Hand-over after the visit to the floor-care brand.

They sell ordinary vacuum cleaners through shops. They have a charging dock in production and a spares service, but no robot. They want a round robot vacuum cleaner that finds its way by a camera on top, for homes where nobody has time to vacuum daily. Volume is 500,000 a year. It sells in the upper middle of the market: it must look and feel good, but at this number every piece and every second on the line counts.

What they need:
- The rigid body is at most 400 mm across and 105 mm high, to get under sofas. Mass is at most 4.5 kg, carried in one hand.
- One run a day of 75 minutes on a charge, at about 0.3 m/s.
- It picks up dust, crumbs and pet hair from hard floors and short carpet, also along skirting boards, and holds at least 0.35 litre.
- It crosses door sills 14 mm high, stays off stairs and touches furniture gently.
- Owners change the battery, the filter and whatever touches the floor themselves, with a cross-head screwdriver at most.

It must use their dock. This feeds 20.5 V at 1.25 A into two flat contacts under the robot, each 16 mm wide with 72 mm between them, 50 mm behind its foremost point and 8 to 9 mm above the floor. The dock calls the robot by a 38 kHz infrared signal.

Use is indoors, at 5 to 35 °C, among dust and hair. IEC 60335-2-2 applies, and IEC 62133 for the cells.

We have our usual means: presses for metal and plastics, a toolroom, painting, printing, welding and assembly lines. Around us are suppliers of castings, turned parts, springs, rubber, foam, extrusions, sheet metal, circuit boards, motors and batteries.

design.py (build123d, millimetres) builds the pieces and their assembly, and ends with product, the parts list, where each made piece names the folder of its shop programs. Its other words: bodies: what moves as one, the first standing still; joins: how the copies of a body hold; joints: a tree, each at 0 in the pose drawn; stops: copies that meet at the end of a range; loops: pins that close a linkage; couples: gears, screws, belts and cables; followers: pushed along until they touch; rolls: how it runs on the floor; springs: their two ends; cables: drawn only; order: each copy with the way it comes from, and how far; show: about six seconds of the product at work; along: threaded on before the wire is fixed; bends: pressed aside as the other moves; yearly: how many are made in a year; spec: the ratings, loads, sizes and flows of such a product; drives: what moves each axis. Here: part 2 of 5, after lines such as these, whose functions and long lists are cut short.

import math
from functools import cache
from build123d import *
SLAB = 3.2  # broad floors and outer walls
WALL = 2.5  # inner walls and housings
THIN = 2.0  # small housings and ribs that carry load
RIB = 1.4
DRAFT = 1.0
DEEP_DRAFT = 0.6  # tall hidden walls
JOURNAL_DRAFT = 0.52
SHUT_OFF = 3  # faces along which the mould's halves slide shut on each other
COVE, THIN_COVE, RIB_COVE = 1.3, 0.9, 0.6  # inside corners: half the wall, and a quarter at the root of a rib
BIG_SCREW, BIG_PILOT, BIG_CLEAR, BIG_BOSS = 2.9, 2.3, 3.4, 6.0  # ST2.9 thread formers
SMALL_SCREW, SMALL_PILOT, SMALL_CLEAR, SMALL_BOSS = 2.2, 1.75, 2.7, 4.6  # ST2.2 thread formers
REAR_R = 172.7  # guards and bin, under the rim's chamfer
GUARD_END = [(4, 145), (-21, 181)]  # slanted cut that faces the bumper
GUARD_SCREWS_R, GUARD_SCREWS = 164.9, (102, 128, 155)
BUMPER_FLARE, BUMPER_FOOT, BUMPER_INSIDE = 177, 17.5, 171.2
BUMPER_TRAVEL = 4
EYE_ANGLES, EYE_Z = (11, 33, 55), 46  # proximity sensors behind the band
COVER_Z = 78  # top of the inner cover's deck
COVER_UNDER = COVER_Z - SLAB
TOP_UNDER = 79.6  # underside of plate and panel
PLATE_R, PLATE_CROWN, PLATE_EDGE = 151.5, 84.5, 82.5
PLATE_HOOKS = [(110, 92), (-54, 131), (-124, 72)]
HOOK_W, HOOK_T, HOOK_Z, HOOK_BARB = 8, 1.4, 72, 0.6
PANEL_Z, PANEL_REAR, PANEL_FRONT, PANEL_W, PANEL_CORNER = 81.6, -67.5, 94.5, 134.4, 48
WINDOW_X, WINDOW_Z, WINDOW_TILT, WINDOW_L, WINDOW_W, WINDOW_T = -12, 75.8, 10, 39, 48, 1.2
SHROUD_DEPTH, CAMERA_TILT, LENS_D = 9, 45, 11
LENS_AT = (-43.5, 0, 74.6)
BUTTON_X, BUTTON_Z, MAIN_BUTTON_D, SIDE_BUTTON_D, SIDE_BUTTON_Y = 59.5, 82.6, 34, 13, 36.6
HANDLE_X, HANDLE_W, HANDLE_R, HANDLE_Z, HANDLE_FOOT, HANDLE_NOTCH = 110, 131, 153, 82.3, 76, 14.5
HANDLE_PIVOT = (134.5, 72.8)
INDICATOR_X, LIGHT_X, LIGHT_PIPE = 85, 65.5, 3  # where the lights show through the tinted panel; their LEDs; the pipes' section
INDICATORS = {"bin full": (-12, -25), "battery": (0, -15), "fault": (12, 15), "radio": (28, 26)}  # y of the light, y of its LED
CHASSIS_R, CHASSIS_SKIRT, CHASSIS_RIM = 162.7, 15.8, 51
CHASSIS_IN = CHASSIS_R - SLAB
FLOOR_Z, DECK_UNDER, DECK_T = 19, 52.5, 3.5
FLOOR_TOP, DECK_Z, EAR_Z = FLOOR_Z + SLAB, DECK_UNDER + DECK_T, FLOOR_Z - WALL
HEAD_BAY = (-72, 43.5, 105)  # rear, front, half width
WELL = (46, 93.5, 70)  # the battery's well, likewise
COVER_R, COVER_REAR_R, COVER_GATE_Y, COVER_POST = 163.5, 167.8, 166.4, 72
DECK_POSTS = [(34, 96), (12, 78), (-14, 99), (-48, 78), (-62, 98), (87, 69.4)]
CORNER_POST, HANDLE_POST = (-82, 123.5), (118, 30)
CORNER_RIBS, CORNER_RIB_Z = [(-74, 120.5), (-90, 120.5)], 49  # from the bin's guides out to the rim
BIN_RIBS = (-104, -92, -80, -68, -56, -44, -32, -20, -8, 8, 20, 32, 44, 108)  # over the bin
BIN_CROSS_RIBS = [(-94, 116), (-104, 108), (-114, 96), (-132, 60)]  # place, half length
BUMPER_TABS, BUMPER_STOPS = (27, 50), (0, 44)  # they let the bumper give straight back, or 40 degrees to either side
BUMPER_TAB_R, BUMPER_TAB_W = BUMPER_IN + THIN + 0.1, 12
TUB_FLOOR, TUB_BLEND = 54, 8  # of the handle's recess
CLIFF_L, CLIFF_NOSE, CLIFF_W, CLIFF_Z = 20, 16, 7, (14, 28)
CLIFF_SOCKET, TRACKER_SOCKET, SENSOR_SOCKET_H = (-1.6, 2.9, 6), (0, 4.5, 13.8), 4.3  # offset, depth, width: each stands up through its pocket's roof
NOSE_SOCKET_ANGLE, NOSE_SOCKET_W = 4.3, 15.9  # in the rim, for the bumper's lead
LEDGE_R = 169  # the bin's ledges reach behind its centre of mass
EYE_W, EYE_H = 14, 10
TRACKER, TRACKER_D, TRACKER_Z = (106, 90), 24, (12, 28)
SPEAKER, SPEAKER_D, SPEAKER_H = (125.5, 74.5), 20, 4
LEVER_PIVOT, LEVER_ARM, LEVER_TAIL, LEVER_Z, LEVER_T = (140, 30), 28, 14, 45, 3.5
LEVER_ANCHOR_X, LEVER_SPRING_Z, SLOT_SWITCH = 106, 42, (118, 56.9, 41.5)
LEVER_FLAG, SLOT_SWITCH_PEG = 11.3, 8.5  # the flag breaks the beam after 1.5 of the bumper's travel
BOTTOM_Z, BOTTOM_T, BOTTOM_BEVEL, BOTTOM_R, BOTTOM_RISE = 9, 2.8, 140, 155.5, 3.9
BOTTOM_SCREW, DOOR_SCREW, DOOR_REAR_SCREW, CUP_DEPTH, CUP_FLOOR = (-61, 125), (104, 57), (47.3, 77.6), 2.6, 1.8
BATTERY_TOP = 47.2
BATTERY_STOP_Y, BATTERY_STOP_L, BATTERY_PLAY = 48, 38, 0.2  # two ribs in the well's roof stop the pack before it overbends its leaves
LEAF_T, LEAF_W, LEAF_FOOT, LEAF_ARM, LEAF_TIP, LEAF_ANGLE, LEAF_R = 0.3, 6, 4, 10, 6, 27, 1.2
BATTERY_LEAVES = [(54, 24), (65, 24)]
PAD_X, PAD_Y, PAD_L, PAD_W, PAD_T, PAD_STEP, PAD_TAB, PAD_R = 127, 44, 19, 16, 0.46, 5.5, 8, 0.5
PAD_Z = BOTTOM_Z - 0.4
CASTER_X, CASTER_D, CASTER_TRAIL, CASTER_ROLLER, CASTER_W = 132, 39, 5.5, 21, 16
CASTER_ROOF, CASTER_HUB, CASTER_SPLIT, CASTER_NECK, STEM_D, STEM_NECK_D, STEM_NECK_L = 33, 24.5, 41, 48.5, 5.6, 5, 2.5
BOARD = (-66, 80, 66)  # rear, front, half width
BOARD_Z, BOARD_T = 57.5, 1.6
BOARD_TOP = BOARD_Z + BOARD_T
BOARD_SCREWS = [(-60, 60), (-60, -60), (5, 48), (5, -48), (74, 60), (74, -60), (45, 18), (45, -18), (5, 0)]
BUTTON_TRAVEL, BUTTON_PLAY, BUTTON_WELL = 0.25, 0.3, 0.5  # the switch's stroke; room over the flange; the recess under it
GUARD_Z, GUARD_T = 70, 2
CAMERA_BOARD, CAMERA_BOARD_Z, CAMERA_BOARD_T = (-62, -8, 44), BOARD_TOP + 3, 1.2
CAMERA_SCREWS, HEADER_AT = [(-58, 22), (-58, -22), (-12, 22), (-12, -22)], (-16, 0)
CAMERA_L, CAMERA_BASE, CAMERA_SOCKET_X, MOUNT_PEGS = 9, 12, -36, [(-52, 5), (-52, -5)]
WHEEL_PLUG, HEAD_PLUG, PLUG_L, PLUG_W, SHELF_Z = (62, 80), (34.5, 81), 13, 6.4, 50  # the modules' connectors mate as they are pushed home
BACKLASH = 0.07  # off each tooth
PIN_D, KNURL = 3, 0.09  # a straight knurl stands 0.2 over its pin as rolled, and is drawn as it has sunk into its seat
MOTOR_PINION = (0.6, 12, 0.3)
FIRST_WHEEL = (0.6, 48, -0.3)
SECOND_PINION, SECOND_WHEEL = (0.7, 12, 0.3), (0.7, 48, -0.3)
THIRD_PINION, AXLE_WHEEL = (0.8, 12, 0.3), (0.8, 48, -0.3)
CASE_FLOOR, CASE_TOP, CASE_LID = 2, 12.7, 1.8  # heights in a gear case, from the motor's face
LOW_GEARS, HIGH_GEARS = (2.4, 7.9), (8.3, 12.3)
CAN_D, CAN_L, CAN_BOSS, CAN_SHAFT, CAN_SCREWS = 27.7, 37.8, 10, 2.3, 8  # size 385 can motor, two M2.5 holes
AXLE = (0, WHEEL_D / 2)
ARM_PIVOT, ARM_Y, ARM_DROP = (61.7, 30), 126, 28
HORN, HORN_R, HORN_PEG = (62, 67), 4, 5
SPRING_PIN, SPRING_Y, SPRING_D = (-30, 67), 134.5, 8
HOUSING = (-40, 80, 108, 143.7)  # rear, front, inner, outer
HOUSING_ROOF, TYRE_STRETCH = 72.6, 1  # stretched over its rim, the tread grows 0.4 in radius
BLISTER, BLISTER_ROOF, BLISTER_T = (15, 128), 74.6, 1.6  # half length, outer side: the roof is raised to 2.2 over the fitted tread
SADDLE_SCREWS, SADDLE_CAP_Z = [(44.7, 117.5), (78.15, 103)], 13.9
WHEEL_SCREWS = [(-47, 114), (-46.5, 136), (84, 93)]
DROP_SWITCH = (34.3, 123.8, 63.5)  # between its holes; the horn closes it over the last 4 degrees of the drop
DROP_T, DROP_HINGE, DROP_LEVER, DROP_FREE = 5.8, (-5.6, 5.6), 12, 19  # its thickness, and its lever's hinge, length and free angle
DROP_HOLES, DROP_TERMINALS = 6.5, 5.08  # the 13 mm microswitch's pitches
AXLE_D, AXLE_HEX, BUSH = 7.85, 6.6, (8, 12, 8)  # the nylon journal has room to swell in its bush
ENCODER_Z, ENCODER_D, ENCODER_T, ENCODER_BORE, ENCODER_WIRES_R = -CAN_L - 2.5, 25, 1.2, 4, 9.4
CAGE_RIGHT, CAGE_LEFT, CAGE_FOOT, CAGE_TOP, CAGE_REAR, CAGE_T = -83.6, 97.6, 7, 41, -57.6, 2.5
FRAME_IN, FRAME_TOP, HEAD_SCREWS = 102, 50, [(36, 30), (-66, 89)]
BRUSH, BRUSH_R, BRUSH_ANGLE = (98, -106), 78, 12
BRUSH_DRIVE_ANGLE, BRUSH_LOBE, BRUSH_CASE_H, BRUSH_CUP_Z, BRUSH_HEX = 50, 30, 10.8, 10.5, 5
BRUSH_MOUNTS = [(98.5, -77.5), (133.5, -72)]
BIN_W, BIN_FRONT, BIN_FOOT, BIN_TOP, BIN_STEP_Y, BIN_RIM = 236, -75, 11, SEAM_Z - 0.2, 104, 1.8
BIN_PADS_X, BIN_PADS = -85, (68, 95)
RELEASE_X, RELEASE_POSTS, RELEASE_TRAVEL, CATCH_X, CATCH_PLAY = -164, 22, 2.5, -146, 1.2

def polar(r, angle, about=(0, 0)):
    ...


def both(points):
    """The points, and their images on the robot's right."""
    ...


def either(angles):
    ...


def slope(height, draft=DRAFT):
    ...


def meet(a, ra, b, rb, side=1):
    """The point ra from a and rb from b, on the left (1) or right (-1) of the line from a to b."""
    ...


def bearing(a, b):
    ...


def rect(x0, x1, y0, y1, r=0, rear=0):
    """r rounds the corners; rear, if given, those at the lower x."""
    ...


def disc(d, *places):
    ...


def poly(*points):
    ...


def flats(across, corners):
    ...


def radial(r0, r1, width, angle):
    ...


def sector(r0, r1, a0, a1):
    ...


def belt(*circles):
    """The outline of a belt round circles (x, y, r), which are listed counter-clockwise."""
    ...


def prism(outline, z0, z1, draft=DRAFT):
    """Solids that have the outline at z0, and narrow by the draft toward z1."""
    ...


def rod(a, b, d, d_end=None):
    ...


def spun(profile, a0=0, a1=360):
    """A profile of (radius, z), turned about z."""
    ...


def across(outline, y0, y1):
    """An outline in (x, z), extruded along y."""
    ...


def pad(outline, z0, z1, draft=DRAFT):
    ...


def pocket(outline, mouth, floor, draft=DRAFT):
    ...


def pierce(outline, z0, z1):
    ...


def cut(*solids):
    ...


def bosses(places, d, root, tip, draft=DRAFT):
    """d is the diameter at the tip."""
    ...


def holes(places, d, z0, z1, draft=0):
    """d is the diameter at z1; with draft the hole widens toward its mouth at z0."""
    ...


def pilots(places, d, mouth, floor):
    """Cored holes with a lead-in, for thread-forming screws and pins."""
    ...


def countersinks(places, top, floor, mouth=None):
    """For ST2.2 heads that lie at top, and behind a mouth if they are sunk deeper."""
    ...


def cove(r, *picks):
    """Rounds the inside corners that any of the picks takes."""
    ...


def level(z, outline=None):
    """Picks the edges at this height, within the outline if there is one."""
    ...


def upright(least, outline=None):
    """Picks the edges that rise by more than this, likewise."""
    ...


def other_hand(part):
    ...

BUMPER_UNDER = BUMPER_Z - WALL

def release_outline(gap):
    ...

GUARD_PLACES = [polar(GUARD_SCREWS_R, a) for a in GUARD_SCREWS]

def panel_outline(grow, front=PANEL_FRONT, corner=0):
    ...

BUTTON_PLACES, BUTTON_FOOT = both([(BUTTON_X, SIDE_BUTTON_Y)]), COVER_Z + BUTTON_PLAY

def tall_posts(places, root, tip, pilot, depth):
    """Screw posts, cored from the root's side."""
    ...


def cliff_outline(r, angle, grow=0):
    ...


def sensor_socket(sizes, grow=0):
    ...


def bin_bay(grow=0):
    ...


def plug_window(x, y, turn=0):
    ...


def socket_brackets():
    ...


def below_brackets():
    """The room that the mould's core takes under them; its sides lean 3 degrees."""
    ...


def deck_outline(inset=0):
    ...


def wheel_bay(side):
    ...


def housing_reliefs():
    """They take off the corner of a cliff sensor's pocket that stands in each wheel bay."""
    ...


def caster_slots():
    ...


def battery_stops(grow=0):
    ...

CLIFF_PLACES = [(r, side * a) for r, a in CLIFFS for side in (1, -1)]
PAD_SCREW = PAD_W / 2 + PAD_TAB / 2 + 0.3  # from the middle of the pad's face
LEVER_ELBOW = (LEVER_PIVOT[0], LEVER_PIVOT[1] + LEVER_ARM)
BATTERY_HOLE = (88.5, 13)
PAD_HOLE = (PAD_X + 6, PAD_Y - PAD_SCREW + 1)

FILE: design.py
def make_chassis():
    r, (rear, front, half) = CHASSIS_R, HEAD_BAY
    well = lambda grow: rect(WELL[0] - grow, WELL[1] + grow, -WELL[2] - grow, WELL[2] + grow)
    side_y, stop = BIN_W / 2 + 1.2, BUMPER_INSIDE - BUMPER_TRAVEL
    wheel_room = lambda s: rect(HOUSING[0] - 1.5, HOUSING[1] + 1.5, s * (WELL[2] + 1), s * HOUSING[3])
    with BuildPart() as chassis:
        add(spun([(0, FLOOR_Z), (CHASSIS_IN, FLOOR_Z), (CHASSIS_IN + 0.1, CHASSIS_SKIRT), (r - 0.1, CHASSIS_SKIRT), (r, FLOOR_Z), (r - 0.35, CHASSIS_RIM), (CHASSIS_IN + 0.35, CHASSIS_RIM), (CHASSIS_IN, FLOOR_TOP), (0, FLOOR_TOP)]))
        pocket(bin_bay(), FLOOR_Z, 60, -DEEP_DRAFT)
        pierce(bin_bay(), 0, FLOOR_Z)
        corner = lambda s: poly(*[(x, s * y) for x, y in ((BIN_FRONT + 0.2, half), (rear + 0.5, half), (rear + 0.5, side_y + WALL + 0.3), (-105, side_y + WALL + 0.3), (-107, side_y), (BIN_FRONT + 0.2, side_y))])
        pad([corner(1), corner(-1)], FLOOR_Z, DECK_Z, DEEP_DRAFT)  # the bin's side guides
        pad([poly((-104, s * (side_y + 2)), (-99, s * (side_y + 2)), (-99, s * 126.5)) for s in (1, -1)], FLOOR_Z, CORNER_RIB_Z, DEEP_DRAFT)  # tied to the rim
        ledges = lambda outer: [rect(-200, BIN_FRONT + 1, s * (BIN_STEP_Y + 0.7), s * outer) & disc(2 * LEDGE_R) for s in (1, -1)]
        pad(ledges(side_y + 1), FLOOR_Z, FLOOR_TOP)  # the bin rides on these
        pad(ledges(BIN_STEP_Y + 0.7 + WALL), FLOOR_Z, CHASSIS_SKIRT)
        pad(deck_outline(), FLOOR_Z, DECK_Z, DEEP_DRAFT)
        ends = [rect(HOUSING[0] - 3.3, HOUSING[0] - 0.7, s * (half + 1), s * 154.8) + rect(HOUSING[1] + 0.7, HOUSING[1] + 2.8, s * (WELL[2] + 1), s * 138.6) for s in (1, -1)]
        pad(ends, FLOOR_Z, CHASSIS_RIM, DEEP_DRAFT)  # the wheel bays' end walls
        pad(disc(CASTER_D + 2.5 + 2 * WALL, (CASTER_X, 0)), FLOOR_Z, CASTER_ROOF + WALL)
        cove(COVE, level(FLOOR_TOP, disc(2 * r) - wheel_room(1) - wheel_room(-1) - bin_bay(WALL + 0.2)))  # the wheel bays and the bin's have no room for it
        pad([rect(x - 1.2, x + 1.2, s * y, s * (math.sqrt(r * r - x * x) - 1.6)) for x, y in CORNER_RIBS for s in (1, -1)], FLOOR_Z, CORNER_RIB_Z, DEEP_DRAFT)
        pad([cliff_outline(c, a, THIN) + radial(c, CHASSIS_IN + 1, CLIFF_L + 2 * THIN, a) for c, a in CLIFF_PLACES], FLOOR_Z, CLIFF_Z[1] + THIN)
        pad(disc(TRACKER_D + 2 * THIN, TRACKER), FLOOR_Z, TRACKER_Z[1] + THIN)
        rib = across(poly((r - 1, FLOOR_Z), (stop + 0.4, FLOOR_Z), (stop, CHASSIS_RIM), (r - 1, CHASSIS_RIM)), -2, 2) & prism(rect(150, 180, -1.4, 1.4), FLOOR_Z, CHASSIS_RIM, DEEP_DRAFT)[0]
        add([rib.rotate(Axis.Z, a) for a in either(BUMPER_STOPS)])  # the bumper's stops
        # bays
        pocket([rect(rear - 5, front, -half, half), well(0)], FLOOR_Z, DECK_UNDER, DEEP_DRAFT)
        pocket(disc(CASTER_D + 2.5, (CASTER_X, 0)), FLOOR_Z, CASTER_ROOF)
        pad(well(WALL - 0.3) - well(0), FLOOR_Z, BOTTOM_Z + BOTTOM_T)
        cove(COVE, level(DECK_UNDER), level(CASTER_ROOF), upright(DECK_UNDER - FLOOR_TOP, rect(0, WELL[1] + 1, -half - 1, half + 1) & deck_outline(1)))
        cove(THIN_COVE, level(FLOOR_Z, rect(WELL[1] + 1, WELL[1] + WALL, -WELL[2], WELL[2])))
        pocket([wheel_bay(1), wheel_bay(-1)], FLOOR_Z, FLOOR_TOP, DEEP_DRAFT)
        pocket(brush_case_outline(0.5) & disc(2 * CHASSIS_IN), FLOOR_Z, FLOOR_TOP, DEEP_DRAFT)
        pierce([wheel_bay(1), wheel_bay(-1), brush_case_outline(0.5) & disc(2 * CHASSIS_IN)], FLOOR_TOP, FLOOR_TOP + COVE)
        cut(*housing_reliefs())
        pocket([cliff_outline(*c) for c in CLIFF_PLACES], FLOOR_Z, CLIFF_Z[1], DEEP_DRAFT)
        pocket([cliff_outline(*c) for c in CLIFF_PLACES[2:4]], FLOOR_Z, CHASSIS_SKIRT, -DRAFT)
        pocket(disc(TRACKER_D, TRACKER), FLOOR_Z, TRACKER_Z[1], DEEP_DRAFT)
        windows = [sensor_socket(CLIFF_SOCKET, 0.25).moved(Rot(0, 0, a) * Pos(c, 0)) for c, a in CLIFF_PLACES]
        pierce(windows + [sensor_socket(TRACKER_SOCKET, 0.5).moved(Pos(*TRACKER))], CLIFF_Z[1], CLIFF_Z[1] + THIN)
        # notches in the rim: proximity sensors, bumper levers, the socket of the bumper's lead
        pocket([radial(r - 6, r + 3, EYE_W, a) for a in either(EYE_ANGLES)], CHASSIS_RIM, CHASSIS_RIM - EYE_H)
        pocket([rect(140, 160, s * (LEVER_ELBOW[1] - 5), s * (LEVER_ELBOW[1] + 7)) for s in (1, -1)] + [radial(r - 6, r + 3, NOSE_SOCKET_W + 0.4, NOSE_SOCKET_ANGLE)], CHASSIS_RIM, LEVER_Z - 1)
        # charging pads' pedestals
        seat = lambda s, inset: rect(PAD_X - PAD_L / 2 + inset, PAD_X + PAD_L / 2 - inset, s * (PAD_Y - PAD_W / 2 + 1.3 + inset), s * (PAD_Y + PAD_W / 2 - inset))
        pad([seat(s, 0) for s in (1, -1)], FLOOR_Z, PAD_Z + PAD_T)
        pocket([seat(s, THIN) for s in (1, -1)], FLOOR_TOP, PAD_Z + PAD_T + THIN)
        bosses(both([(PAD_X, PAD_Y - PAD_SCREW)]), SMALL_BOSS, FLOOR_Z + 1, PAD_Z + PAD_STEP + PAD_T)
        pilots(both([(PAD_X, PAD_Y - PAD_SCREW)]), SMALL_PILOT, PAD_Z + PAD_STEP + PAD_T, FLOOR_TOP)
        holes(both([PAD_HOLE]), 5.2, FLOOR_Z, FLOOR_TOP)  # the lead's ring tag passes
        tab_end = PAD_Y - PAD_W / 2 - PAD_TAB
        pad([rect(PAD_X - 8, PAD_X + 8, s * (tab_end - RIB - 0.2), s * tab_end) for s in (1, -1)], FLOOR_Z, PAD_Z + PAD_STEP - 0.6)  # fences keep the pads square
        # the caster's socket: a sleeve that takes knocks, and four fingers above it, whose ramps let the stem in and out with 30 to 40 N
        bosses([(CASTER_X, 0)], 8.2, CASTER_ROOF + 1, CASTER_NECK + 0.5)
        cut(spun([(0, CASTER_ROOF), (STEM_D / 2 + 0.4, CASTER_ROOF), (STEM_D / 2 + 0.07, CASTER_ROOF + 0.4), (STEM_D / 2 + 0.07, CASTER_NECK - STEM_NECK_L),
                  (STEM_NECK_D / 2 + 0.03, CASTER_NECK - STEM_NECK_L + 0.6), (STEM_NECK_D / 2 + 0.03, CASTER_NECK - 0.45), (STEM_D / 2 + 0.28, CASTER_NECK + 0.5), (0, CASTER_NECK + 0.5)]).moved(Pos(CASTER_X, 0)))
        cut(caster_slots())
        # posts of the bumper levers, their springs and switches
        bosses(both([LEVER_PIVOT]), BIG_BOSS, FLOOR_Z + 1, LEVER_Z - 0.1, DEEP_DRAFT)
        bosses(both([LEVER_PIVOT]), 3.4, LEVER_Z - 1, TUB_FLOOR - THIN - 0.2, DEEP_DRAFT)
        holes(both([LEVER_PIVOT]), 3.2, FLOOR_Z, LEVER_Z - 3, DEEP_DRAFT)
        bosses(both([(LEVER_ANCHOR_X, LEVER_PIVOT[1] - LEVER_TAIL)]), 3.4, FLOOR_Z + 1, CHASSIS_RIM, DEEP_DRAFT)
        tall_posts(both([SLOT_SWITCH[:2]]), FLOOR_Z, SLOT_SWITCH[2], SMALL_PILOT, 6)
        pegs = both([(SLOT_SWITCH[0] + SLOT_SWITCH_PEG, SLOT_SWITCH[1])])  # they keep the switches' slots in line with the flags
        bosses(pegs, 3.4, FLOOR_Z + 1, SLOT_SWITCH[2], DEEP_DRAFT)
        bosses(pegs, 1.9, SLOT_SWITCH[2], SLOT_SWITCH[2] + 1.8)
        # screw bosses
        tall_posts(both([CORNER_POST]), FLOOR_Z, COVER_POST, SMALL_PILOT, 12)
        tall_posts(both([HANDLE_POST]), FLOOR_Z, TUB_FLOOR - THIN, SMALL_PILOT, 6)
        tall_posts(both(HEAD_SCREWS), DECK_Z, FLOOR_Z, BIG_PILOT, 12)
        bosses(both(DECK_POSTS), SMALL_BOSS, DECK_Z - 1, COVER_POST, DEEP_DRAFT)
        pilots(both(DECK_POSTS), SMALL_PILOT, COVER_POST, DECK_Z + 1)
        posts = both([LEVER_PIVOT, (LEVER_ANCHOR_X, LEVER_PIVOT[1] - LEVER_TAIL), SLOT_SWITCH[:2], HANDLE_POST]) + pegs
        cove(RIB_COVE, level(FLOOR_TOP, disc(BIG_BOSS + 1, *posts)), level(DECK_UNDER, disc(BIG_BOSS + 1, *both(HEAD_SCREWS))), level(DECK_Z, disc(BIG_BOSS, *both(DECK_POSTS[:5]))))
        bosses(BOARD_SCREWS + CAMERA_SCREWS, SMALL_BOSS + 1, DECK_Z - 1, BOARD_Z)
        pilots(BOARD_SCREWS + CAMERA_SCREWS, SMALL_PILOT, BOARD_Z, DECK_UNDER - 1)
        bosses(both(BATTERY_LEAVES), SMALL_BOSS, DECK_Z - 1, BOARD_Z - 0.5)
        pilots(both(BATTERY_LEAVES), SMALL_PILOT, DECK_UNDER, BOARD_Z)
        fences = [(x + way * (LEAF_W / 2 + 0.1 + RIB / 2), y) for (x, y), way in zip(BATTERY_LEAVES, (1, -1))]  # they keep the leaves square and apart
        pad([rect(x - RIB / 2, x + RIB / 2, y - 3.5, y + 3.5) for x, y in both(fences)], DECK_UNDER, DECK_UNDER - 1)
        pad(battery_stops(), DECK_UNDER, BATTERY_TOP + BATTERY_PLAY)
        cove(RIB_COVE, level(DECK_UNDER, battery_stops(RIB_COVE)))
        bosses(both(WHEEL_SCREWS) + BRUSH_MOUNTS + both([BOTTOM_SCREW, DOOR_SCREW]), BIG_BOSS, FLOOR_Z, FLOOR_Z + 11.5)
        pad([rect(x + 1.5, HOUSING[0] - 2, y - 1.2, y + 1.2) for x, y in both(WHEEL_SCREWS[:2])], FLOOR_Z, FLOOR_Z + 11)  # ties to the end walls
        pilots(both(WHEEL_SCREWS) + BRUSH_MOUNTS, BIG_PILOT, FLOOR_Z, FLOOR_Z + 11.5)
        for place, foot in ((BOTTOM_SCREW, BOTTOM_Z + CUP_DEPTH + CUP_FLOOR), (DOOR_SCREW, BOTTOM_Z + CUP_DEPTH + 2 * CUP_FLOOR)):
            bosses(both([place]), BIG_BOSS, FLOOR_Z, foot)
            pilots(both([place]), BIG_PILOT, foot, FLOOR_Z + 11.5)
        foot, root = BOTTOM_Z + CUP_DEPTH + CUP_FLOOR, BIG_BOSS + 0.3
        add([rod((*p, FLOOR_TOP), (*p, z), root, root - 2 * slope(abs(z - FLOOR_TOP))) for p in both([DOOR_REAR_SCREW]) for z in (foot, FLOOR_TOP + 3.5)])
        pilots(both([DOOR_REAR_SCREW]), BIG_PILOT, foot, FLOOR_TOP + 3.5)
        # speaker seat, ways for leads, seats of the modules' sockets
        pad(disc(SPEAKER_D + 3.2, SPEAKER) - disc(SPEAKER_D + 0.1, SPEAKER), FLOOR_TOP, FLOOR_TOP + 2.5)
        holes([SPEAKER], SPEAKER_D - 5, FLOOR_TOP, FLOOR_Z, DRAFT)
        holes(both([BATTERY_HOLE]), 8, DECK_UNDER - COVE, DECK_Z)
        pad(socket_brackets(), DECK_UNDER, DECK_Z)
        under = [(WELL[2] + 1, FLOOR_Z), (WELL[2] + WALL, FLOOR_Z), (WELL[2] + WALL + 0.4, DECK_UNDER), (WELL[2] + 1, DECK_UNDER)]  # the wall's draft turns round below the brackets
        add([along_x(poly(*[(s * y, z) for y, z in under]), WELL[0], WELL[1])[0] & core for s, core in zip((1, -1), below_brackets())])
        pierce([plug_window(*p) for p in both([WHEEL_PLUG])] + [plug_window(*HEAD_PLUG, 90)], DECK_UNDER, DECK_Z)
    return chassis.part


def tub_outline(grow, rear):
    return disc(2 * (CHASSIS_R - 3.4 + grow)) & rect(rear - grow, 170, -HANDLE_W / 2 - 1 - grow, HANDLE_W / 2 + 1 + grow)


def tub_ramp(grow):
    with BuildSketch() as section:
        add(poly((PANEL_FRONT + 0.5 - grow, COVER_Z + 1), (PANEL_FRONT + 9.5 - grow, TUB_FLOOR - grow), (180, TUB_FLOOR - grow), (180, COVER_Z + 1)))
        fillet(section.vertices().sort_by(Axis.X)[1], TUB_BLEND + grow)
    return across(section.sketch, -80, 80)


def button_wells():
    return [disc(MAIN_BUTTON_D + 4.2, (BUTTON_X, 0)), disc(SIDE_BUTTON_D + 4.2, *BUTTON_PLACES)]


def leaf_seats(places, seat):
    """Bosses under the inner cover, each with a fence that keeps its leaf square."""
    pad([rect(x - 2.6, x + 2.6, y - 2.6, y + LEAF_W / 2 + 0.5, 0.8) for x, y in places], COVER_UNDER, seat)
    pad([rect(x - 3.5, x + 3.5, y + LEAF_W / 2, y + LEAF_W / 2 + 1.7) for x, y in places], COVER_UNDER, seat - 1)


def blister_outline(grow, side=1):
    half, outer = BLISTER
    return rect(-half - grow, half + grow, side * (HOUSING[2] - 0.5), side * (outer + grow))


def turret_notch():
    """For the turret's lead and screws."""
    return prism(rect(155, 170, -11.2, 11.2), COVER_Z, COVER_UNDER, SHUT_OFF + 1)[0]


INDICATOR_PLACES = [(INDICATOR_X, y) for y, _ in INDICATORS.values()]
COVER_SCREWS = both(DECK_POSTS + [CORNER_POST])


def make_inner_cover():
    r, (x, z) = CHASSIS_R, HANDLE_PIVOT
    with BuildPart() as cover:
        pad(disc(2 * COVER_R) + (disc(2 * COVER_REAR_R) & rect(-200, GUARD_END[1][0] + 6, -COVER_GATE_Y, COVER_GATE_Y)), COVER_Z, COVER_UNDER)
        pocket(release_outline(1.2) - disc(2 * (PLATE_R + 2)), COVER_UNDER, COVER_Z)
        add(spun([(r - 0.1, COVER_UNDER), (r - 0.4, CHASSIS_RIM), (CHASSIS_IN + 0.3, CHASSIS_RIM), (CHASSIS_IN, COVER_UNDER)], -131, 131))  # skirt
        pocket(bin_bay(WALL + 0.6), CHASSIS_RIM, COVER_UNDER, DEEP_DRAFT)
        # the handle's recess, with its two stops
        add(prism(tub_outline(THIN, 90), COVER_UNDER, TUB_FLOOR - THIN, DEEP_DRAFT)[0] & tub_ramp(THIN))
        pad(rect(HEAD_BAY[0], HEAD_BAY[0] + WALL, -106, BIN_PADS[0] - 9), COVER_UNDER, DECK_Z, DEEP_DRAFT)  # keeps dust from the boards
        cove(COVE, level(COVER_UNDER, disc(2 * CHASSIS_IN + 1)))
        cut(prism(tub_outline(0, 90), COVER_Z, TUB_FLOOR, DEEP_DRAFT)[0] & tub_ramp(0))
        cove(THIN_COVE, level(TUB_FLOOR), upright(2 * WALL, tub_outline(0.5, 90)))
        pad([rect(HANDLE_X + 0.5, HANDLE_X + 3.5, s * (HANDLE_W / 2 - 4), s * (HANDLE_W / 2 + 1.5)) for s in (1, -1)], TUB_FLOOR, HANDLE_FOOT, DEEP_DRAFT)
        pad([rect(x - 6, x + HANDLE_FOOT - z + 0.05, y - 1, y + 1) for y in either((30,))], TUB_FLOOR, TUB_FLOOR + 8, DEEP_DRAFT)
        cut(*[rod((x, s * (HANDLE_W / 2 - 1), z), (x, s * (HANDLE_W / 2 + 4), z), PIN_D + 0.15) for s in (1, -1)])
        pierce([rect(x - 3, x + 3, s * 78, s * 100) for s in (1, -1)], z - 3, COVER_UNDER)  # the hinge pins go in through the skirt
        holes(both([HANDLE_POST]), SMALL_CLEAR, TUB_FLOOR - THIN, TUB_FLOOR)
        # ribs under the top plate and the panel
        keep = disc(2 * (PLATE_R - 2)) - panel_outline(5, 160)
        ribs = [disc(2 * k + RIB) - disc(2 * k - RIB) for k in (109, 134)] + [radial(60, 147, RIB, a) for a in either((50, 72, 94, 122, 165))]
        frame = panel_outline(5, PANEL_FRONT - 1.5) - panel_outline(-3, PANEL_FRONT - 4) - panel_outline(3.6, PANEL_FRONT - 4) + (panel_outline(-1, PANEL_FRONT - 3) - panel_outline(-3, PANEL_FRONT - 4))
        pad(((ribs[0] + ribs[1:]) & keep) + frame - disc(10, *COVER_SCREWS), COVER_Z, TOP_UNDER, 0)
        pad([radial(BUMPER_TAB_R, COVER_R - 0.2, BUMPER_TAB_W, a) for a in either(BUMPER_TABS)], COVER_Z, BUMPER_UNDER - 0.5)  # they hold the bumper's lip
        # screw cups
        bosses(COVER_SCREWS, 8.4, COVER_UNDER + 1, COVER_POST)
        holes(COVER_SCREWS, 5.2, COVER_Z, COVER_POST + THIN, DRAFT)
        holes(COVER_SCREWS, SMALL_CLEAR, COVER_POST, COVER_POST + THIN)
        pocket([radial(r, COVER_REAR_R + 1, 5, a) for a in either(GUARD_SCREWS)], COVER_UNDER, COVER_Z - THIN)
        holes(both(GUARD_PLACES), SMALL_CLEAR, COVER_UNDER, COVER_Z)
        # over the bin: guide ribs, contact bosses, the catch
        rear = lambda y: -min(math.sqrt(PLATE_R ** 2 - y * y), 136 if abs(y) < 12 else 118 if 60 < abs(y) < 75 else 150)  # clear of the catch and the hooks
        pad([rect(rear(y), BIN_FRONT - 1, y - 1, y + 1) for y in BIN_RIBS], COVER_UNDER, BIN_TOP + 0.4)
        pad([rect(x - 1, x + 1, -y, y) for x, y in BIN_CROSS_RIBS], COVER_UNDER, BIN_TOP + 0.8)
        cove(RIB_COVE, level(COVER_UNDER, rect(-PLATE_R, BIN_FRONT, -BIN_W / 2, BIN_W / 2)))
        leaf_seats(BIN_LEAVES, BIN_TOP + LEAF_H)
        pilots(BIN_LEAVES, SMALL_PILOT, BIN_TOP + LEAF_H, COVER_Z - 0.9)
        leaf_seats(BRUSH_LEAVES, BRUSH_LEAF_Z)  # and over the side brush's motor
        pilots(BRUSH_LEAVES, SMALL_PILOT, BRUSH_LEAF_Z, COVER_UNDER)
        # catches for the top plate's hooks
        pad([rect(x - 6, x + 6, y + math.copysign(0.1, y), y + math.copysign(2, y)) for x, y in both(PLATE_HOOKS)], COVER_UNDER, HOOK_Z + 0.05)
        openings = [rect(x - HOOK_W / 2 - 0.4, x + HOOK_W / 2 + 0.4, y + math.copysign(0.1, y), y - math.copysign(2.8, y)) for x, y in both(PLATE_HOOKS)]
        openings += [rect(WINDOW_X - WINDOW_L - 6, 10, -34, 34, 5), disc(MAIN_BUTTON_D - 4, (BUTTON_X, 0)), disc(SIDE_BUTTON_D - 1.5, *BUTTON_PLACES), rect(CATCH_X - CATCH_PLAY, CATCH_X + 6, -11, 11)]
        pocket(openings + [disc(LIGHT_PIPE + 2.5, *INDICATOR_PLACES)], COVER_UNDER, COVER_Z)
        pocket([blister_outline(0.6, s) for s in (1, -1)], COVER_UNDER, BLISTER_ROOF + BLISTER_T + 0.2)
        pocket(button_wells(), COVER_Z, COVER_Z - BUTTON_WELL)
        cut(turret_notch())
    return cover.part


# ================================================================ bumper levers
LEVER_NOSE = math.sqrt((BUMPER_INSIDE + 0.03 - 2) ** 2 - LEVER_ELBOW[1] ** 2) - LEVER_PIVOT[0]


@cache
def make_left_lever():
    with BuildPart() as lever:
        pad(belt((0, -LEVER_TAIL, 2.2), (0, LEVER_ARM, 2.2)) + belt((0, LEVER_ARM, 2), (LEVER_NOSE, LEVER_ARM, 2)) + disc(7.4) + rect(-LEVER_FLAG, 0, LEVER_ARM - 0.55, LEVER_ARM + 0.55), 0, LEVER_T)
        bosses([(0, 0)], 7, 1, TUB_FLOOR - THIN - LEVER_Z - 0.3)
        bosses([(0, -LEVER_TAIL)], 3, 1, LEVER_SPRING_Z - LEVER_Z - 3.5, DEEP_DRAFT)
        pilots([(0, 0)], 3.7, 0, 8)
    return lever.part


def make_right_lever():
    return other_hand(make_left_lever())


def coil(outer, wire, length):
    with BuildPart() as spring:
        pad(disc(outer) - disc(outer - 2 * wire), 0, length, 0)
    return spring.part


LEVER_SPRING = (4.5, 0.45, LEVER_PIVOT[0] - LEVER_ANCHOR_X - 3.4)  # outside, wire, fitted length


def make_lever_spring():
    return coil(*LEVER_SPRING)


# ================================================================ underside
def door_outline(grow):
    (x, y), (rear_x, rear_y) = DOOR_SCREW, DOOR_REAR_SCREW
    ears = [rect(WELL[1] - 5, x + 7 + grow, s * (y - 8 - grow), s * (y + 8 + grow), 5 + grow) for s in (1, -1)]
    ears += [rect(rear_x - 6 - grow, rear_x + 7 + grow, s * (rear_y - 16 - grow), s * (rear_y + 6 + grow), 5 + grow) for s in (1, -1)]
    return rect(WELL[0] - 2 - grow, WELL[1] + 4 + grow, -WELL[2] - 3 - grow, WELL[2] + 3 + grow, 6 + grow, 6 + grow) + ears


def screw_cups(places, depth):
    """Recesses that keep the screw heads off the floor."""
    bosses(places, 10, BOTTOM_Z + 1, BOTTOM_Z + depth + CUP_FLOOR)
    holes(places, 6.4, BOTTOM_Z, BOTTOM_Z + depth, DRAFT)
    holes(places, BIG_CLEAR, BOTTOM_Z, FLOOR_Z)


def bottom_profile(low, high):
    edge = REAR_R - SLAB
    return [(0, low), (BOTTOM_BEVEL, low), (BOTTOM_R, low + BOTTOM_RISE), (edge, low + BOTTOM_RISE), (edge, high + BOTTOM_RISE), (BOTTOM_R, high + BOTTOM_RISE), (BOTTOM_BEVEL, high), (0, high)]


def make_bottom_plate():
    top = BOTTOM_Z + BOTTOM_T
    shape = disc(2 * BOTTOM_R - 1) + sector(100, CHASSIS_R - 2.2, 73, 287) + sector(100, REAR_R - SLAB - 0.2, 97, 263)
    shape -= [bin_bay(), rect(-100, 33, -99, 99), rect(30, 39, -99, CAGE_RIGHT + 1), door_outline(0.3), disc(CASTER_D + 3, (CASTER_X, 0)), disc(BRUSH_LOBE + 1, BRUSH), disc(TRACKER_D - 3, TRACKER), disc(7, BRUSH_MOUNTS[1])]
    for s in (1, -1):
        wheel = [(-38, 108), (45, 108), (45, 124), (65, 124), (65, 150), (42, 150), (42, 142), (-30, 142), (-30, 127), (-38, 127)]
        shape -= [poly(*[(x, s * y) for x, y in wheel]), rect(PAD_X - PAD_L / 2 - 0.5, PAD_X + PAD_L / 2 + 0.5, s * (PAD_Y - PAD_W / 2 - 0.5), s * (PAD_Y + PAD_W / 2 + 0.5))]
    shape -= [radial(r - CLIFF_W / 2 - 1, r + CLIFF_W / 2 + 1, CLIFF_NOSE + 1, a) for r, a in CLIFF_PLACES]  # the sensors' shoulders lie over the plate
    with BuildPart() as plate:
        add(spun(bottom_profile(BOTTOM_Z, top)))
        add(prism(shape.faces().sort_by(SortBy.AREA)[-1], 0, FLOOR_Z, 0), mode=Mode.INTERSECT)
        cut(spun([(BOTTOM_R - 4.5, BOTTOM_Z + 2), (BOTTOM_R + 0.5, BOTTOM_Z + 2), (BOTTOM_R + 0.5, BOTTOM_Z + 5.6)], -72, 72))  # no edge for a sill to catch
        screw_cups(both([BOTTOM_SCREW]), CUP_DEPTH)
        holes([SPEAKER] + [polar(4.5, a, SPEAKER) for a in range(0, 360, 60)], 2.5, BOTTOM_Z, FLOOR_Z)  # lets the sound out
        x, y = DOOR_SCREW  # ears that the door's screws clamp too
        ear = BOTTOM_Z + CUP_DEPTH + CUP_FLOOR
        pad([rect(x - 5, x + 9.5, s * (y - 5), s * (y + 5)) for s in (1, -1)], ear, ear + CUP_FLOOR)
        pad([rect(x + 7.4, x + 9.5, s * (y - 5), s * (y + 5)) for s in (1, -1)], ear, top - 1, 0)
        holes(both([DOOR_SCREW]), BIG_CLEAR, ear, FLOOR_Z)
        pad([rect(36.5, 38.5, -80, 97)] + [rect(-68, 40, s * 105, s * 107) for s in (1, -1)], top, top + 1)
    return plate.part


def make_battery_door():
    with BuildPart() as door:
        pad(door_outline(0), BOTTOM_Z + BOTTOM_T, BOTTOM_Z)
        screw_cups(both([DOOR_SCREW, DOOR_REAR_SCREW]), CUP_DEPTH)
        pocket([poly((x - 3, y), (x, y - 2), (x + 3, y), (x, y + 2)) for k, x in enumerate(range(74, 92, 4)) for y in range(-24 + 3 * (k % 2), 25, 6)], BOTTOM_Z, BOTTOM_Z + 0.5, 0)  # grip pattern
    return door.part


def strip_section(start, heading, runs, t, r):
    """The section of a bent strip in (x, z): runs of (straight length, bend to the left in degrees), along its middle."""
    with BuildSketch() as section:
        with BuildLine():
            for side in (t / 2, -t / 2):
                at, way = polar(side, heading + 90, start), heading
                for length, bend in runs:
                    end = polar(length, way, at)
                    Line(at, end)
                    at = end
                    if bend:
                        radius = r + t / 2 - math.copysign(1, bend) * side
                        at = tuple(JernArc(at, polar(1, way), radius, bend) @ 1)[:2]
                        way += bend
                if side > 0:
                    Line(polar(side, heading + 90, start), polar(-side, heading + 90, start))
                    Line(at, polar(t, way - 90, at))
        make_face()
    return section.sketch


LEAF_RUNS = [(2 * LEAF_FOOT, LEAF_ANGLE), (LEAF_ARM, -2 * LEAF_ANGLE), (LEAF_TIP, 0)]
LEAF_H = LEAF_T + (2 * LEAF_R + LEAF_T) * (1 - math.cos(math.radians(LEAF_ANGLE))) + LEAF_ARM * math.sin(math.radians(LEAF_ANGLE))
LEAF_REACH = LEAF_FOOT + (2 * LEAF_R + LEAF_T) * math.sin(math.radians(LEAF_ANGLE)) + LEAF_ARM * math.cos(math.radians(LEAF_ANGLE))
BIN_LEAVES = [(BIN_PADS_X + LEAF_REACH, y) for y in BIN_PADS]
PAD_RUNS = [(PAD_W - PAD_R - PAD_T, 90), (PAD_STEP - 2 * PAD_R - PAD_T, -90), (PAD_TAB - PAD_R, 0)]


def make_leaf_contact():
    with BuildPart() as leaf:
        add(across(strip_section((-LEAF_FOOT, LEAF_T / 2), 0, LEAF_RUNS, LEAF_T, LEAF_R), -LEAF_W / 2, LEAF_W / 2))
        holes([(0, 0)], SMALL_CLEAR - 0.2, 0, 1)
    return leaf.part


def make_contact_pad():
    with BuildPart() as contact:
        add(across(strip_section((-PAD_W / 2, PAD_T / 2), 0, PAD_RUNS, PAD_T, PAD_R), -PAD_L / 2, PAD_L / 2))
        holes([(PAD_SCREW, 0)], SMALL_CLEAR - 0.2, 0, 9)
    return contact.part


# ================================================================ caster
CASTER_AXLE = (-CASTER_TRAIL, CASTER_ROLLER / 2)
CASTER_FOOT = 16
CASTER_SKID = [(15.3, CASTER_FOOT + 0.5), (15, 12), (0.5, 2.5), (-9, 2.5), (-15, 8), (-15.3, CASTER_FOOT + 0.5)]  # the cheeks' ramps lead a sill under the roller


def fork_dome(depth):
    """All that lies deeper than this under the fork's skin."""
    r, top = CASTER_D / 2, CASTER_ROOF - 0.3
    return spun([(0, CASTER_FOOT), (r - 0.2 - depth, CASTER_FOOT), *[polar(r - 8.1 - depth, a, (8, top - r + 8)) for a in range(0, 91, 15)], (0, top - 0.1 - depth)])


def make_caster_fork():
    r, top, (x, z) = CASTER_D / 2, CASTER_ROOF - 0.3, CASTER_AXLE
    with BuildPart() as fork:
        with BuildSketch(Plane.XZ):
            with BuildLine():
                Polyline((8, top), (0, top), (0, top - THIN), (8, top - THIN))
                for inset in (0, THIN):
                    RadiusArc((8, top - inset), (r - 0.2 - inset, top - r + 8), r - 8 - inset)
                    Line((r - 0.2 - inset, top - r + 8), (r - inset, CASTER_FOOT))
                Line((r, CASTER_FOOT), (r - THIN, CASTER_FOOT))
            make_face()
        revolve(axis=Axis.Z)
        cheeks = prism([rect(-r, r, s * (CASTER_W / 2 + 0.5), s * (CASTER_W / 2 + 2.3)) for s in (1, -1)], CASTER_SKID[2][1], top, -DEEP_DRAFT)
        add([cheek & fork_dome(0.7) for cheek in cheeks])
        bosses([(0, 0)], STEM_D + 4, top - 1, CASTER_HUB)
        cove(THIN_COVE, lambda edge: (edge @ 0.5).Z > CASTER_FOOT)
        add([cheek & across(poly(*CASTER_SKID), -r, r) for cheek in cheeks])
        bosses([(0, 0)], STEM_D + 3, top - 1, CASTER_ROOF)
        pilots([(0, 0)], STEM_D + 0.2, CASTER_HUB, CASTER_ROOF)
        cut(rod((x, -r, z), (x, r, z), PIN_D))
    return fork.part


def make_caster_roller():
    r, h = CASTER_ROLLER / 2, CASTER_W / 2
    with BuildPart() as roller:
        with BuildSketch(Plane.XZ):
            with BuildLine():
                ThreePointArc((r - 2, -h), (r, 0), (r - 2, h))
                Polyline((r - 2, h), (0, h), (0, -h), (r - 2, -h))
            make_face()
        revolve(axis=Axis.Z)
        for s in (1, -1):
            pocket(disc(2 * r - 7) - disc(PIN_D + 4), s * h, s * 1)
        pilots([(0, 0)], PIN_D + 0.2, -h, h)
    return roller.part


STEM_TOP = CASTER_NECK + 2.6

def stem_profile(neck):
    r, foot = STEM_D / 2, CASTER_HUB - 0.2
    groove = [(r, CASTER_NECK - STEM_NECK_L), (neck / 2, CASTER_NECK - STEM_NECK_L), (neck / 2, CASTER_NECK + 0.1), (r, CASTER_NECK + 0.1)] if neck < STEM_D else []
    return [(0, foot - 1.8), (3.8, foot - 1.8), (4.2, foot - 1.4), (4.2, foot), (r, foot), *groove, (r, STEM_TOP - 1.5), (r - 0.6, STEM_TOP), (0, STEM_TOP)]


def make_caster_stem():
    with BuildPart() as stem:
        add(spun(stem_profile(STEM_NECK_D)))
    return stem.part


# ================================================================ boards, their guards, the camera's mount
def make_main_board():
    with BuildPart() as board:
        pad(rect(BOARD[0], BOARD[1], -BOARD[2], BOARD[2]), 0, BOARD_T, 0)
        holes(BOARD_SCREWS + CAMERA_SCREWS, SMALL_CLEAR, 0, BOARD_T)
    return board.part


def make_camera_board():
    with BuildPart() as board:
        pad(rect(CAMERA_BOARD[0], CAMERA_BOARD[1], -CAMERA_BOARD[2], CAMERA_BOARD[2]), 0, CAMERA_BOARD_T, 0)
        holes(CAMERA_SCREWS, SMALL_CLEAR, 0, CAMERA_BOARD_T)
        holes(MOUNT_PEGS, 2.2, 0, CAMERA_BOARD_T)
    return board.part


ENCODER_TABS = (CAN_D * 0.33, 3)  # the motor's terminals: from the axis, and their holes


def make_encoder_board():
    with BuildPart() as board:
        pad(disc(ENCODER_D), 0, ENCODER_T, 0)
        holes([(0, 0)], ENCODER_BORE, 0, ENCODER_T)
        holes([(s * ENCODER_TABS[0], 0) for s in (1, -1)], ENCODER_TABS[1], 0, ENCODER_T)
    return board.part


LIGHT_PLACES = [(LIGHT_X, y) for _, y in INDICATORS.values()]


def light_pipe(led, window):
    """Up from the LED, along and up again to the panel; two facets at 45 degrees turn the light."""
    h, run, top = LIGHT_PIPE / 2, math.dist(led, window), GUARD_Z + GUARD_T
    low, facet = top - LIGHT_PIPE, lambda *corners: across(poly(*corners), -2 * h, 2 * h)
    with BuildPart() as pipe:
        pad(rect(-h, run + h, -h, h), top, low)
        pad(rect(-h, h, -h, h), top, BOARD_TOP + 1.5)
        pad(rect(run - h, run + h, -h, h), top, TOP_UNDER - 0.4)
        cut(facet((-h - 1, low - 1), (h, top), (-h - 1, top)), facet((run - h, low), (run + h + 1, low), (run + h + 1, top + 0.5)))
    return pipe.part.moved(Pos(*led) * Rot(0, 0, bearing(led, window)))


def make_board_guard():
    pipes = [light_pipe(*ends) for ends in zip(LIGHT_PLACES, INDICATOR_PLACES)]
    with BuildPart() as guard:
        pad(rect(BOARD[0], BOARD[1], -BOARD[2], BOARD[2], 3, 3) - rect(-80, CAMERA_BOARD[1] + 4, -CAMERA_BOARD[2] - 6, CAMERA_BOARD[2] + 6), GUARD_Z + GUARD_T, GUARD_Z)
        bosses(BOARD_SCREWS, 7.4, GUARD_Z + 0.5, BOARD_TOP)
        holes(BOARD_SCREWS, 4.8, GUARD_Z + GUARD_T, BOARD_TOP + 1.4, DRAFT)
        holes(BOARD_SCREWS, SMALL_CLEAR, BOARD_TOP, BOARD_TOP + 1.4)
        holes([(BUTTON_X, 0)] + BUTTON_PLACES, 7, GUARD_Z, GUARD_Z + GUARD_T)
        pocket(rect(LIGHT_X - 3.5, 90, -31, 31), GUARD_Z, GUARD_Z + GUARD_T)
        pad(rect(73, 75, -32, 32), GUARD_Z + GUARD_T, GUARD_Z + 0.4)  # carries the light pipes
        add(pipes)
    return guard.part


def make_camera_spacer():
    (x0, y1), (_, y0), (x1, _), _ = CAMERA_SCREWS
    with BuildPart() as spacer:
        pad(rect(x0 - 1, x1 + 1, y0 - 1, y1 + 1) - rect(x0 + 1, x1 - 1, y0 + 1, y1 - 1) + disc(SMALL_BOSS + 1, *CAMERA_SCREWS), BOARD_TOP, CAMERA_BOARD_Z)
        holes(CAMERA_SCREWS, SMALL_CLEAR, CAMERA_BOARD_Z, BOARD_TOP, DRAFT)
    return spacer.part


CAMERA_PLACE = Location(LENS_AT, (0, CAMERA_TILT, 0))


def make_camera_mount():
    seat = CAMERA_BOARD_Z + CAMERA_BOARD_T
    face = lambda sunk: Solid.make_box(60, 60, 30, Plane((-30, -30, -CAMERA_L - 30 - sunk))).moved(CAMERA_PLACE)
    with BuildPart() as mount:
        add(prism(rect(-56.5, -45.8, -7, 7), seat, seat + 9.6)[0] & face(0))
        cut(prism(rect(-55, -47.6, -3.2, 3.2), seat, seat + 8)[0] & face(1.5))
        add([spun([(0, seat + 0.5), (1.02, seat + 0.5), (1.02, seat - CAMERA_BOARD_T), (0.8, seat - CAMERA_BOARD_T - 0.4), (0, seat - CAMERA_BOARD_T - 0.4)]).moved(Pos(*p)) for p in MOUNT_PEGS])
    return mount.part


# ================================================================ gears
def pitch_r(gear):
    return gear[0] * gear[1] / 2


def tip_r(gear):
    return pitch_r(gear) + gear[0] * (1 + gear[2])


def centres(a, b):
    return pitch_r(a) + pitch_r(b)


def meshed(at, gear, turned, mate_at, mate):
    """How far the mate is turned so that its teeth fall between those of the gear."""
    way = bearing(at, mate_at)
    return way + 180 + 180 / mate[1] - (turned - way) * gear[1] / mate[1]


@cache
def teeth(gear):
    """Involute teeth of 20 degrees, the first on +x."""
    module, count, shift = gear
    pressure, pitch = math.radians(20), pitch_r(gear)
    base, root, tip = pitch * math.cos(pressure), pitch - module * (1.25 - shift), tip_r(gear)
    involute = lambda a: math.tan(a) - a
    half = lambda r: math.degrees((module * (math.pi / 2 + 2 * shift * math.tan(pressure)) - BACKLASH) / (2 * pitch) + involute(pressure) - involute(math.acos(min(base / r, 1))))
    flank = (root, (max(base, root) + tip) / 2, tip)
    edges = []
    for k in range(count):
        a = 360 * k / count
        up, down = ([polar(r, a + s * half(r)) for r in flank] for s in (-1, 1))
        edges += [Edge.make_three_point_arc(*up), Edge.make_line(up[2], down[2]), Edge.make_three_point_arc(*down[::-1]), Edge.make_line(down[0], polar(root, a + 360 / count - half(root)))]
    return Face(Wire(edges))


def toothed(gear, z0, z1, hub=None):
    """A rim of teeth; with hub, the web between them is thinned from z0's side."""
    add(Solid.extrude(teeth(gear).moved(Pos(0, 0, z0)), (0, 0, z1 - z0)))
    if hub:
        pocket(disc(2 * (tip_r(gear) - 2.25 * gear[0] - 1.6)) - disc(hub), z0, z1 - math.copysign(1.8, z1 - z0))


def pinion(gear, shaft, z0, z1):
    with BuildPart() as part:
        toothed(gear, z0, z1)
        pilots([(0, 0)], shaft - 0.02, z0, z1)
    return part.part


def cluster(wheel, face, step, small, end, pin=PIN_D, foot=None):
    """A wheel from face to step, and a pinion on from there to end."""
    with BuildPart() as part:
        toothed(wheel, face, step, pin + 4)
        toothed(small, step, end)
        if foot:
            bosses([(0, 0)], pin + 3, face, foot)
        pilots([(0, 0)], pin + 0.12, foot or face, end)
    return part.part


def make_wheel_pinion():
    return pinion(MOTOR_PINION, CAN_SHAFT, LOW_GEARS[0] + 0.2, LOW_GEARS[1])


def make_first_cluster():
    return cluster(FIRST_WHEEL, LOW_GEARS[1] - 4, LOW_GEARS[1], SECOND_PINION, HIGH_GEARS[1], foot=LOW_GEARS[0])


def make_second_cluster():
    return cluster(SECOND_WHEEL, HIGH_GEARS[1], HIGH_GEARS[0], THIRD_PINION, LOW_GEARS[0])


AXLE_END, AXLE_STUB, AXLE_TOP = -11.5, 6, CASE_TOP + CASE_LID - 0.2


def make_axle_gear():
    with BuildPart() as gear:
        toothed(AXLE_WHEEL, *LOW_GEARS, AXLE_D + 1.6)
        pad(disc(AXLE_D), LOW_GEARS[0], CASE_FLOOR - BUSH[2] - 0.3, JOURNAL_DRAFT)
        pad(flats(AXLE_HEX, 6), CASE_FLOOR - BUSH[2] - 0.3, AXLE_END, DEEP_DRAFT)
        pad(disc(AXLE_STUB + 0.06), LOW_GEARS[1], AXLE_TOP, JOURNAL_DRAFT)
        pilots([(0, 0)], BIG_PILOT, AXLE_END, 1)
        holes([(0, 0)], 2.6, CASE_TOP + CASE_LID, 3, DEEP_DRAFT)
    return gear.part


# ================================================================ wheel modules
# The arm, its cover and gears are drawn for the right side, in (x, z) with their own z pointing outboard.
FIRST_AT = polar(centres(MOTOR_PINION, FIRST_WHEEL), bearing(ARM_PIVOT, AXLE), ARM_PIVOT)
SECOND_AT = meet(FIRST_AT, centres(SECOND_PINION, SECOND_WHEEL), AXLE, centres(THIRD_PINION, AXLE_WHEEL), -1)
FIRST_TURN = meshed(ARM_PIVOT, MOTOR_PINION, 0, FIRST_AT, FIRST_WHEEL)
SECOND_TURN = meshed(FIRST_AT, SECOND_PINION, FIRST_TURN, SECOND_AT, SECOND_WHEEL)
AXLE_TURN = meshed(SECOND_AT, THIRD_PINION, SECOND_TURN, AXLE, AXLE_WHEEL)
ARM_MOTOR_TURN = bearing(ARM_PIVOT, AXLE) - 90
ARM_MOTOR_SCREWS = [polar(s * CAN_SCREWS, ARM_MOTOR_TURN, ARM_PIVOT) for s in (1, -1)]
ARM_LOBES = [(*AXLE, 22.8), (*FIRST_AT, 18), (*ARM_PIVOT, 13.3), (*SECOND_AT, 21)]
INNER_SCREW = polar(24, -58, AXLE)  # its boss stands inside the case, between the gears, which keeps the arm's underside high
ARM_SCREWS = [HORN, polar(24, 150, AXLE), INNER_SCREW]


def lobes(circles, grow):
    return belt(*[(x, y, r + grow) for x, y, r in circles])


def arm_outline():
    return lobes(ARM_LOBES, 0) + belt((HORN[0] - 2, 42, 8), (*HORN, HORN_R)) + disc(SMALL_BOSS + 1, *ARM_SCREWS[1:])


def gear_case(circles, outline, pins, screws, motor, motor_screws):
    """An open case whose floor carries the motor and the gears' pins."""
    pad(outline, CASE_FLOOR, 0)
    pad(lobes(circles, -0.2), CASE_FLOOR, CASE_TOP)
    bosses(screws, HORN_PEG, CASE_FLOOR, CASE_TOP)
    pocket(lobes(circles, -THIN), CASE_TOP, CASE_FLOOR, DEEP_DRAFT)
    cove(THIN_COVE, level(CASE_FLOOR, lobes(circles, -1)))
    bosses(pins, PIN_D + 3, 1, LOW_GEARS[0] - 0.1)
    pilots(pins, PIN_D, LOW_GEARS[0] - 0.1, 0)
    holes([motor], CAN_BOSS + 0.1, 0, CASE_FLOOR)
    holes(motor_screws, 2.8, 0, CASE_FLOOR)


def gear_lid(circles, outline, pins, screws):
    pad(outline, CASE_TOP, CASE_TOP + CASE_LID)
    pad(lobes(circles, -THIN - 0.1) - lobes(circles, -THIN - 1), CASE_TOP, CASE_TOP - 0.8, 0)  # the lap keeps dust out
    bosses(pins, PIN_D + 3, CASE_TOP + 1, HIGH_GEARS[1] + 0.15)
    pilots(pins, PIN_D + 0.12, HIGH_GEARS[1] + 0.15, CASE_TOP + CASE_LID)
    countersinks(screws, CASE_TOP + CASE_LID, CASE_TOP - 1)


@cache
def make_right_arm():
    with BuildPart() as arm:
        gear_case(ARM_LOBES, arm_outline(), [FIRST_AT, SECOND_AT], ARM_SCREWS, ARM_PIVOT, ARM_MOTOR_SCREWS)
        bosses([INNER_SCREW], HORN_PEG, CASE_FLOOR, CASE_TOP)
        pilots(ARM_SCREWS, SMALL_PILOT, CASE_TOP, CASE_TOP - 9)
        bosses([AXLE], BUSH[1] + 4, 1, CASE_FLOOR - BUSH[2])
        cove(THIN_COVE, level(0))
        pilots([AXLE], BUSH[1] - 0.09, CASE_FLOOR, CASE_FLOOR - BUSH[2])
    return arm.part


@cache
def make_right_arm_cover():
    top = CASE_TOP + CASE_LID
    with BuildPart() as cover:
        gear_lid(ARM_LOBES, arm_outline(), [FIRST_AT, SECOND_AT], ARM_SCREWS)
        holes([INNER_SCREW], HORN_PEG + 0.4, CASE_TOP - 1, CASE_TOP)  # the lap ends at the screw's boss
        bosses([AXLE], AXLE_STUB + 4, CASE_TOP + 1, LOW_GEARS[1] + 0.3)
        pilots([AXLE], AXLE_STUB + 0.15, LOW_GEARS[1] + 0.3, top)
        bosses([ARM_PIVOT], 8, CASE_TOP + 1, HIGH_GEARS[0] + 0.5)
        bosses([ARM_PIVOT], 8, CASE_TOP + 1, top + 0.6)
        pilots([ARM_PIVOT], 4, top + 0.6, HIGH_GEARS[0] + 0.5)
    return cover.part


def make_left_arm():
    return other_hand(make_right_arm())


def make_left_arm_cover():
    return other_hand(make_right_arm_cover())


def dropped(point):
    return polar(math.dist(ARM_PIVOT, point), bearing(ARM_PIVOT, point) + ARM_DROP, ARM_PIVOT)


DROP_SCREWS = [(DROP_SWITCH[0], DROP_SWITCH[1] + s * DROP_HOLES / 2) for s in (1, -1)]
WHEEL_SHELF = (WHEEL_PLUG[0] - 9, WHEEL_PLUG[0] + 9, WHEEL_PLUG[1] - 5.5, HOUSING[2] + 1)


def below_shelf(*edges):
    """The room that the mould's steel takes under a plug's shelf."""
    return prism(rect(*edges), SHELF_Z - WALL, EAR_Z, -SHUT_OFF)[0]


def lead_notch(side=1):
    return prism(rect(43, 49.5, side * (HOUSING[2] - 1), side * (HOUSING[2] + 4.5)), HOUSING_ROOF + THIN, SHELF_Z + 2)[0]


@cache
def make_left_wheel_housing():
    rear, front, inner, outer = HOUSING
    x, z = ARM_PIVOT
    top, rim, saddle = HOUSING_ROOF + THIN, disc(2 * (CHASSIS_IN - 0.4)), CAN_D + 0.3
    back, lid = x - saddle / 2 - 3.2, ARM_Y + CASE_TOP
    with BuildPart() as housing:
        pad(rect(rear, front, inner, outer) & rim, EAR_Z, top, DEEP_DRAFT)
        add(prism(rect(rear, front, inner, outer), EAR_Z, BLISTER_ROOF + BLISTER_T, DEEP_DRAFT)[0] & prism(blister_outline(0), HOUSING_ROOF, COVER_Z)[0])
        pocket(poly((rear + 2.2, 100), (back, 100), (back, ARM_Y - 0.65), (front - 2.2, ARM_Y - 0.65), (front - 2.2, 133), (90, 133), (90, 150), (x + 6, 150), (x + 6, outer - 2.2), (rear + 2.2, outer - 2.2)), EAR_Z, HOUSING_ROOF, DEEP_DRAFT)
        pocket(rect(back + 2, front - 2.2, inner + 2.2, ARM_Y - 2.5), EAR_Z, HOUSING_ROOF, DEEP_DRAFT)
        bosses(SADDLE_SCREWS[:1], 5, HOUSING_ROOF + 1, EAR_Z, DEEP_DRAFT)
        cove(THIN_COVE, level(HOUSING_ROOF), upright(HOUSING_ROOF / 2))
        pocket(blister_outline(-THIN), HOUSING_ROOF, BLISTER_ROOF)
        cut(across(disc(saddle, ARM_PIVOT) + poly((x - saddle / 2, z), (x - saddle / 2 - 0.3, 10), (x + saddle / 2 + 0.3, 10), (x + saddle / 2, z)), 100, ARM_Y + 1))  # the motor's can turns in these saddles
        pad([rect(rear - 10.5, rear + 1, 110, 140, 0, 3), poly((front - 2, inner + 2), (front - 2, 89), (88, 89), (88, 94), (front - 0.2, 100), (front - 0.2, inner + 2))], EAR_Z, FLOOR_Z)
        cove(RIB_COVE, level(FLOOR_Z, rect(rear - 1, rear + 1, inner, outer)))  # as much as the bay has room for
        holes(WHEEL_SCREWS, BIG_CLEAR, EAR_Z, FLOOR_Z)
        # screws of the saddle's cap
        holes(SADDLE_SCREWS[:1], 2.9, top, 40, DEEP_DRAFT)
        pilots(SADDLE_SCREWS[:1], SMALL_PILOT, EAR_Z, 34)
        bosses(SADDLE_SCREWS[1:], 4.4, EAR_Z, EAR_Z + 7)
        pilots(SADDLE_SCREWS[1:], SMALL_PILOT, EAR_Z, EAR_Z + 7)
        # stops for the arm, the spring pin's lug, the switch's bosses
        pad(rect(SECOND_AT[0] - 1.5, SECOND_AT[0] + 1.5, lid - 0.2, outer - 1.5), HOUSING_ROOF, SECOND_AT[1] + ARM_LOBES[3][2], DEEP_DRAFT)
        pad(rect(dropped(HORN)[0] - HORN_R - 2.4, dropped(HORN)[0] - HORN_R + 0.15, lid - 0.2, outer - 1.5), HOUSING_ROOF, dropped(HORN)[1] - 1, DEEP_DRAFT)
        pad(rect(rear + 1.5, SPRING_PIN[0] + 4, 127.6, 130.2), HOUSING_ROOF, SPRING_PIN[1] - 4)
        bosses(DROP_SCREWS, 4.4, HOUSING_ROOF + 1, DROP_SWITCH[2] + DROP_T / 2)
        pilots(DROP_SCREWS, 1.6, DROP_SWITCH[2] + DROP_T / 2, HOUSING_ROOF)
        cut(rod((x, outer - 3, z), (x, outer + 1, z), 4.2), rod((SPRING_PIN[0], 127, SPRING_PIN[1]), (SPRING_PIN[0], outer + 1, SPRING_PIN[1]), PIN_D))
        # the shelf of the module's plug, and a notch for the switch's leads
        x0, x1, y0, _ = WHEEL_SHELF
        pad(rect(*WHEEL_SHELF), SHELF_Z - WALL, SHELF_Z)
        pad([rect(a, b, y0 + 13, inner + 1) for a, b in ((x0 + 0.2, x0 + 2), (x1 - 2, x1 - 0.2))], SHELF_Z, SHELF_Z + 5)
        cove(RIB_COVE, level(SHELF_Z, rect(x0 + 1, x1 - 1, y0, inner + 1)), level(SHELF_Z - WALL))
        pierce(plug_window(*WHEEL_PLUG), SHELF_Z - WALL, SHELF_Z)
        cut(lead_notch())
    return housing.part


def make_right_wheel_housing():
    return other_hand(make_left_wheel_housing())
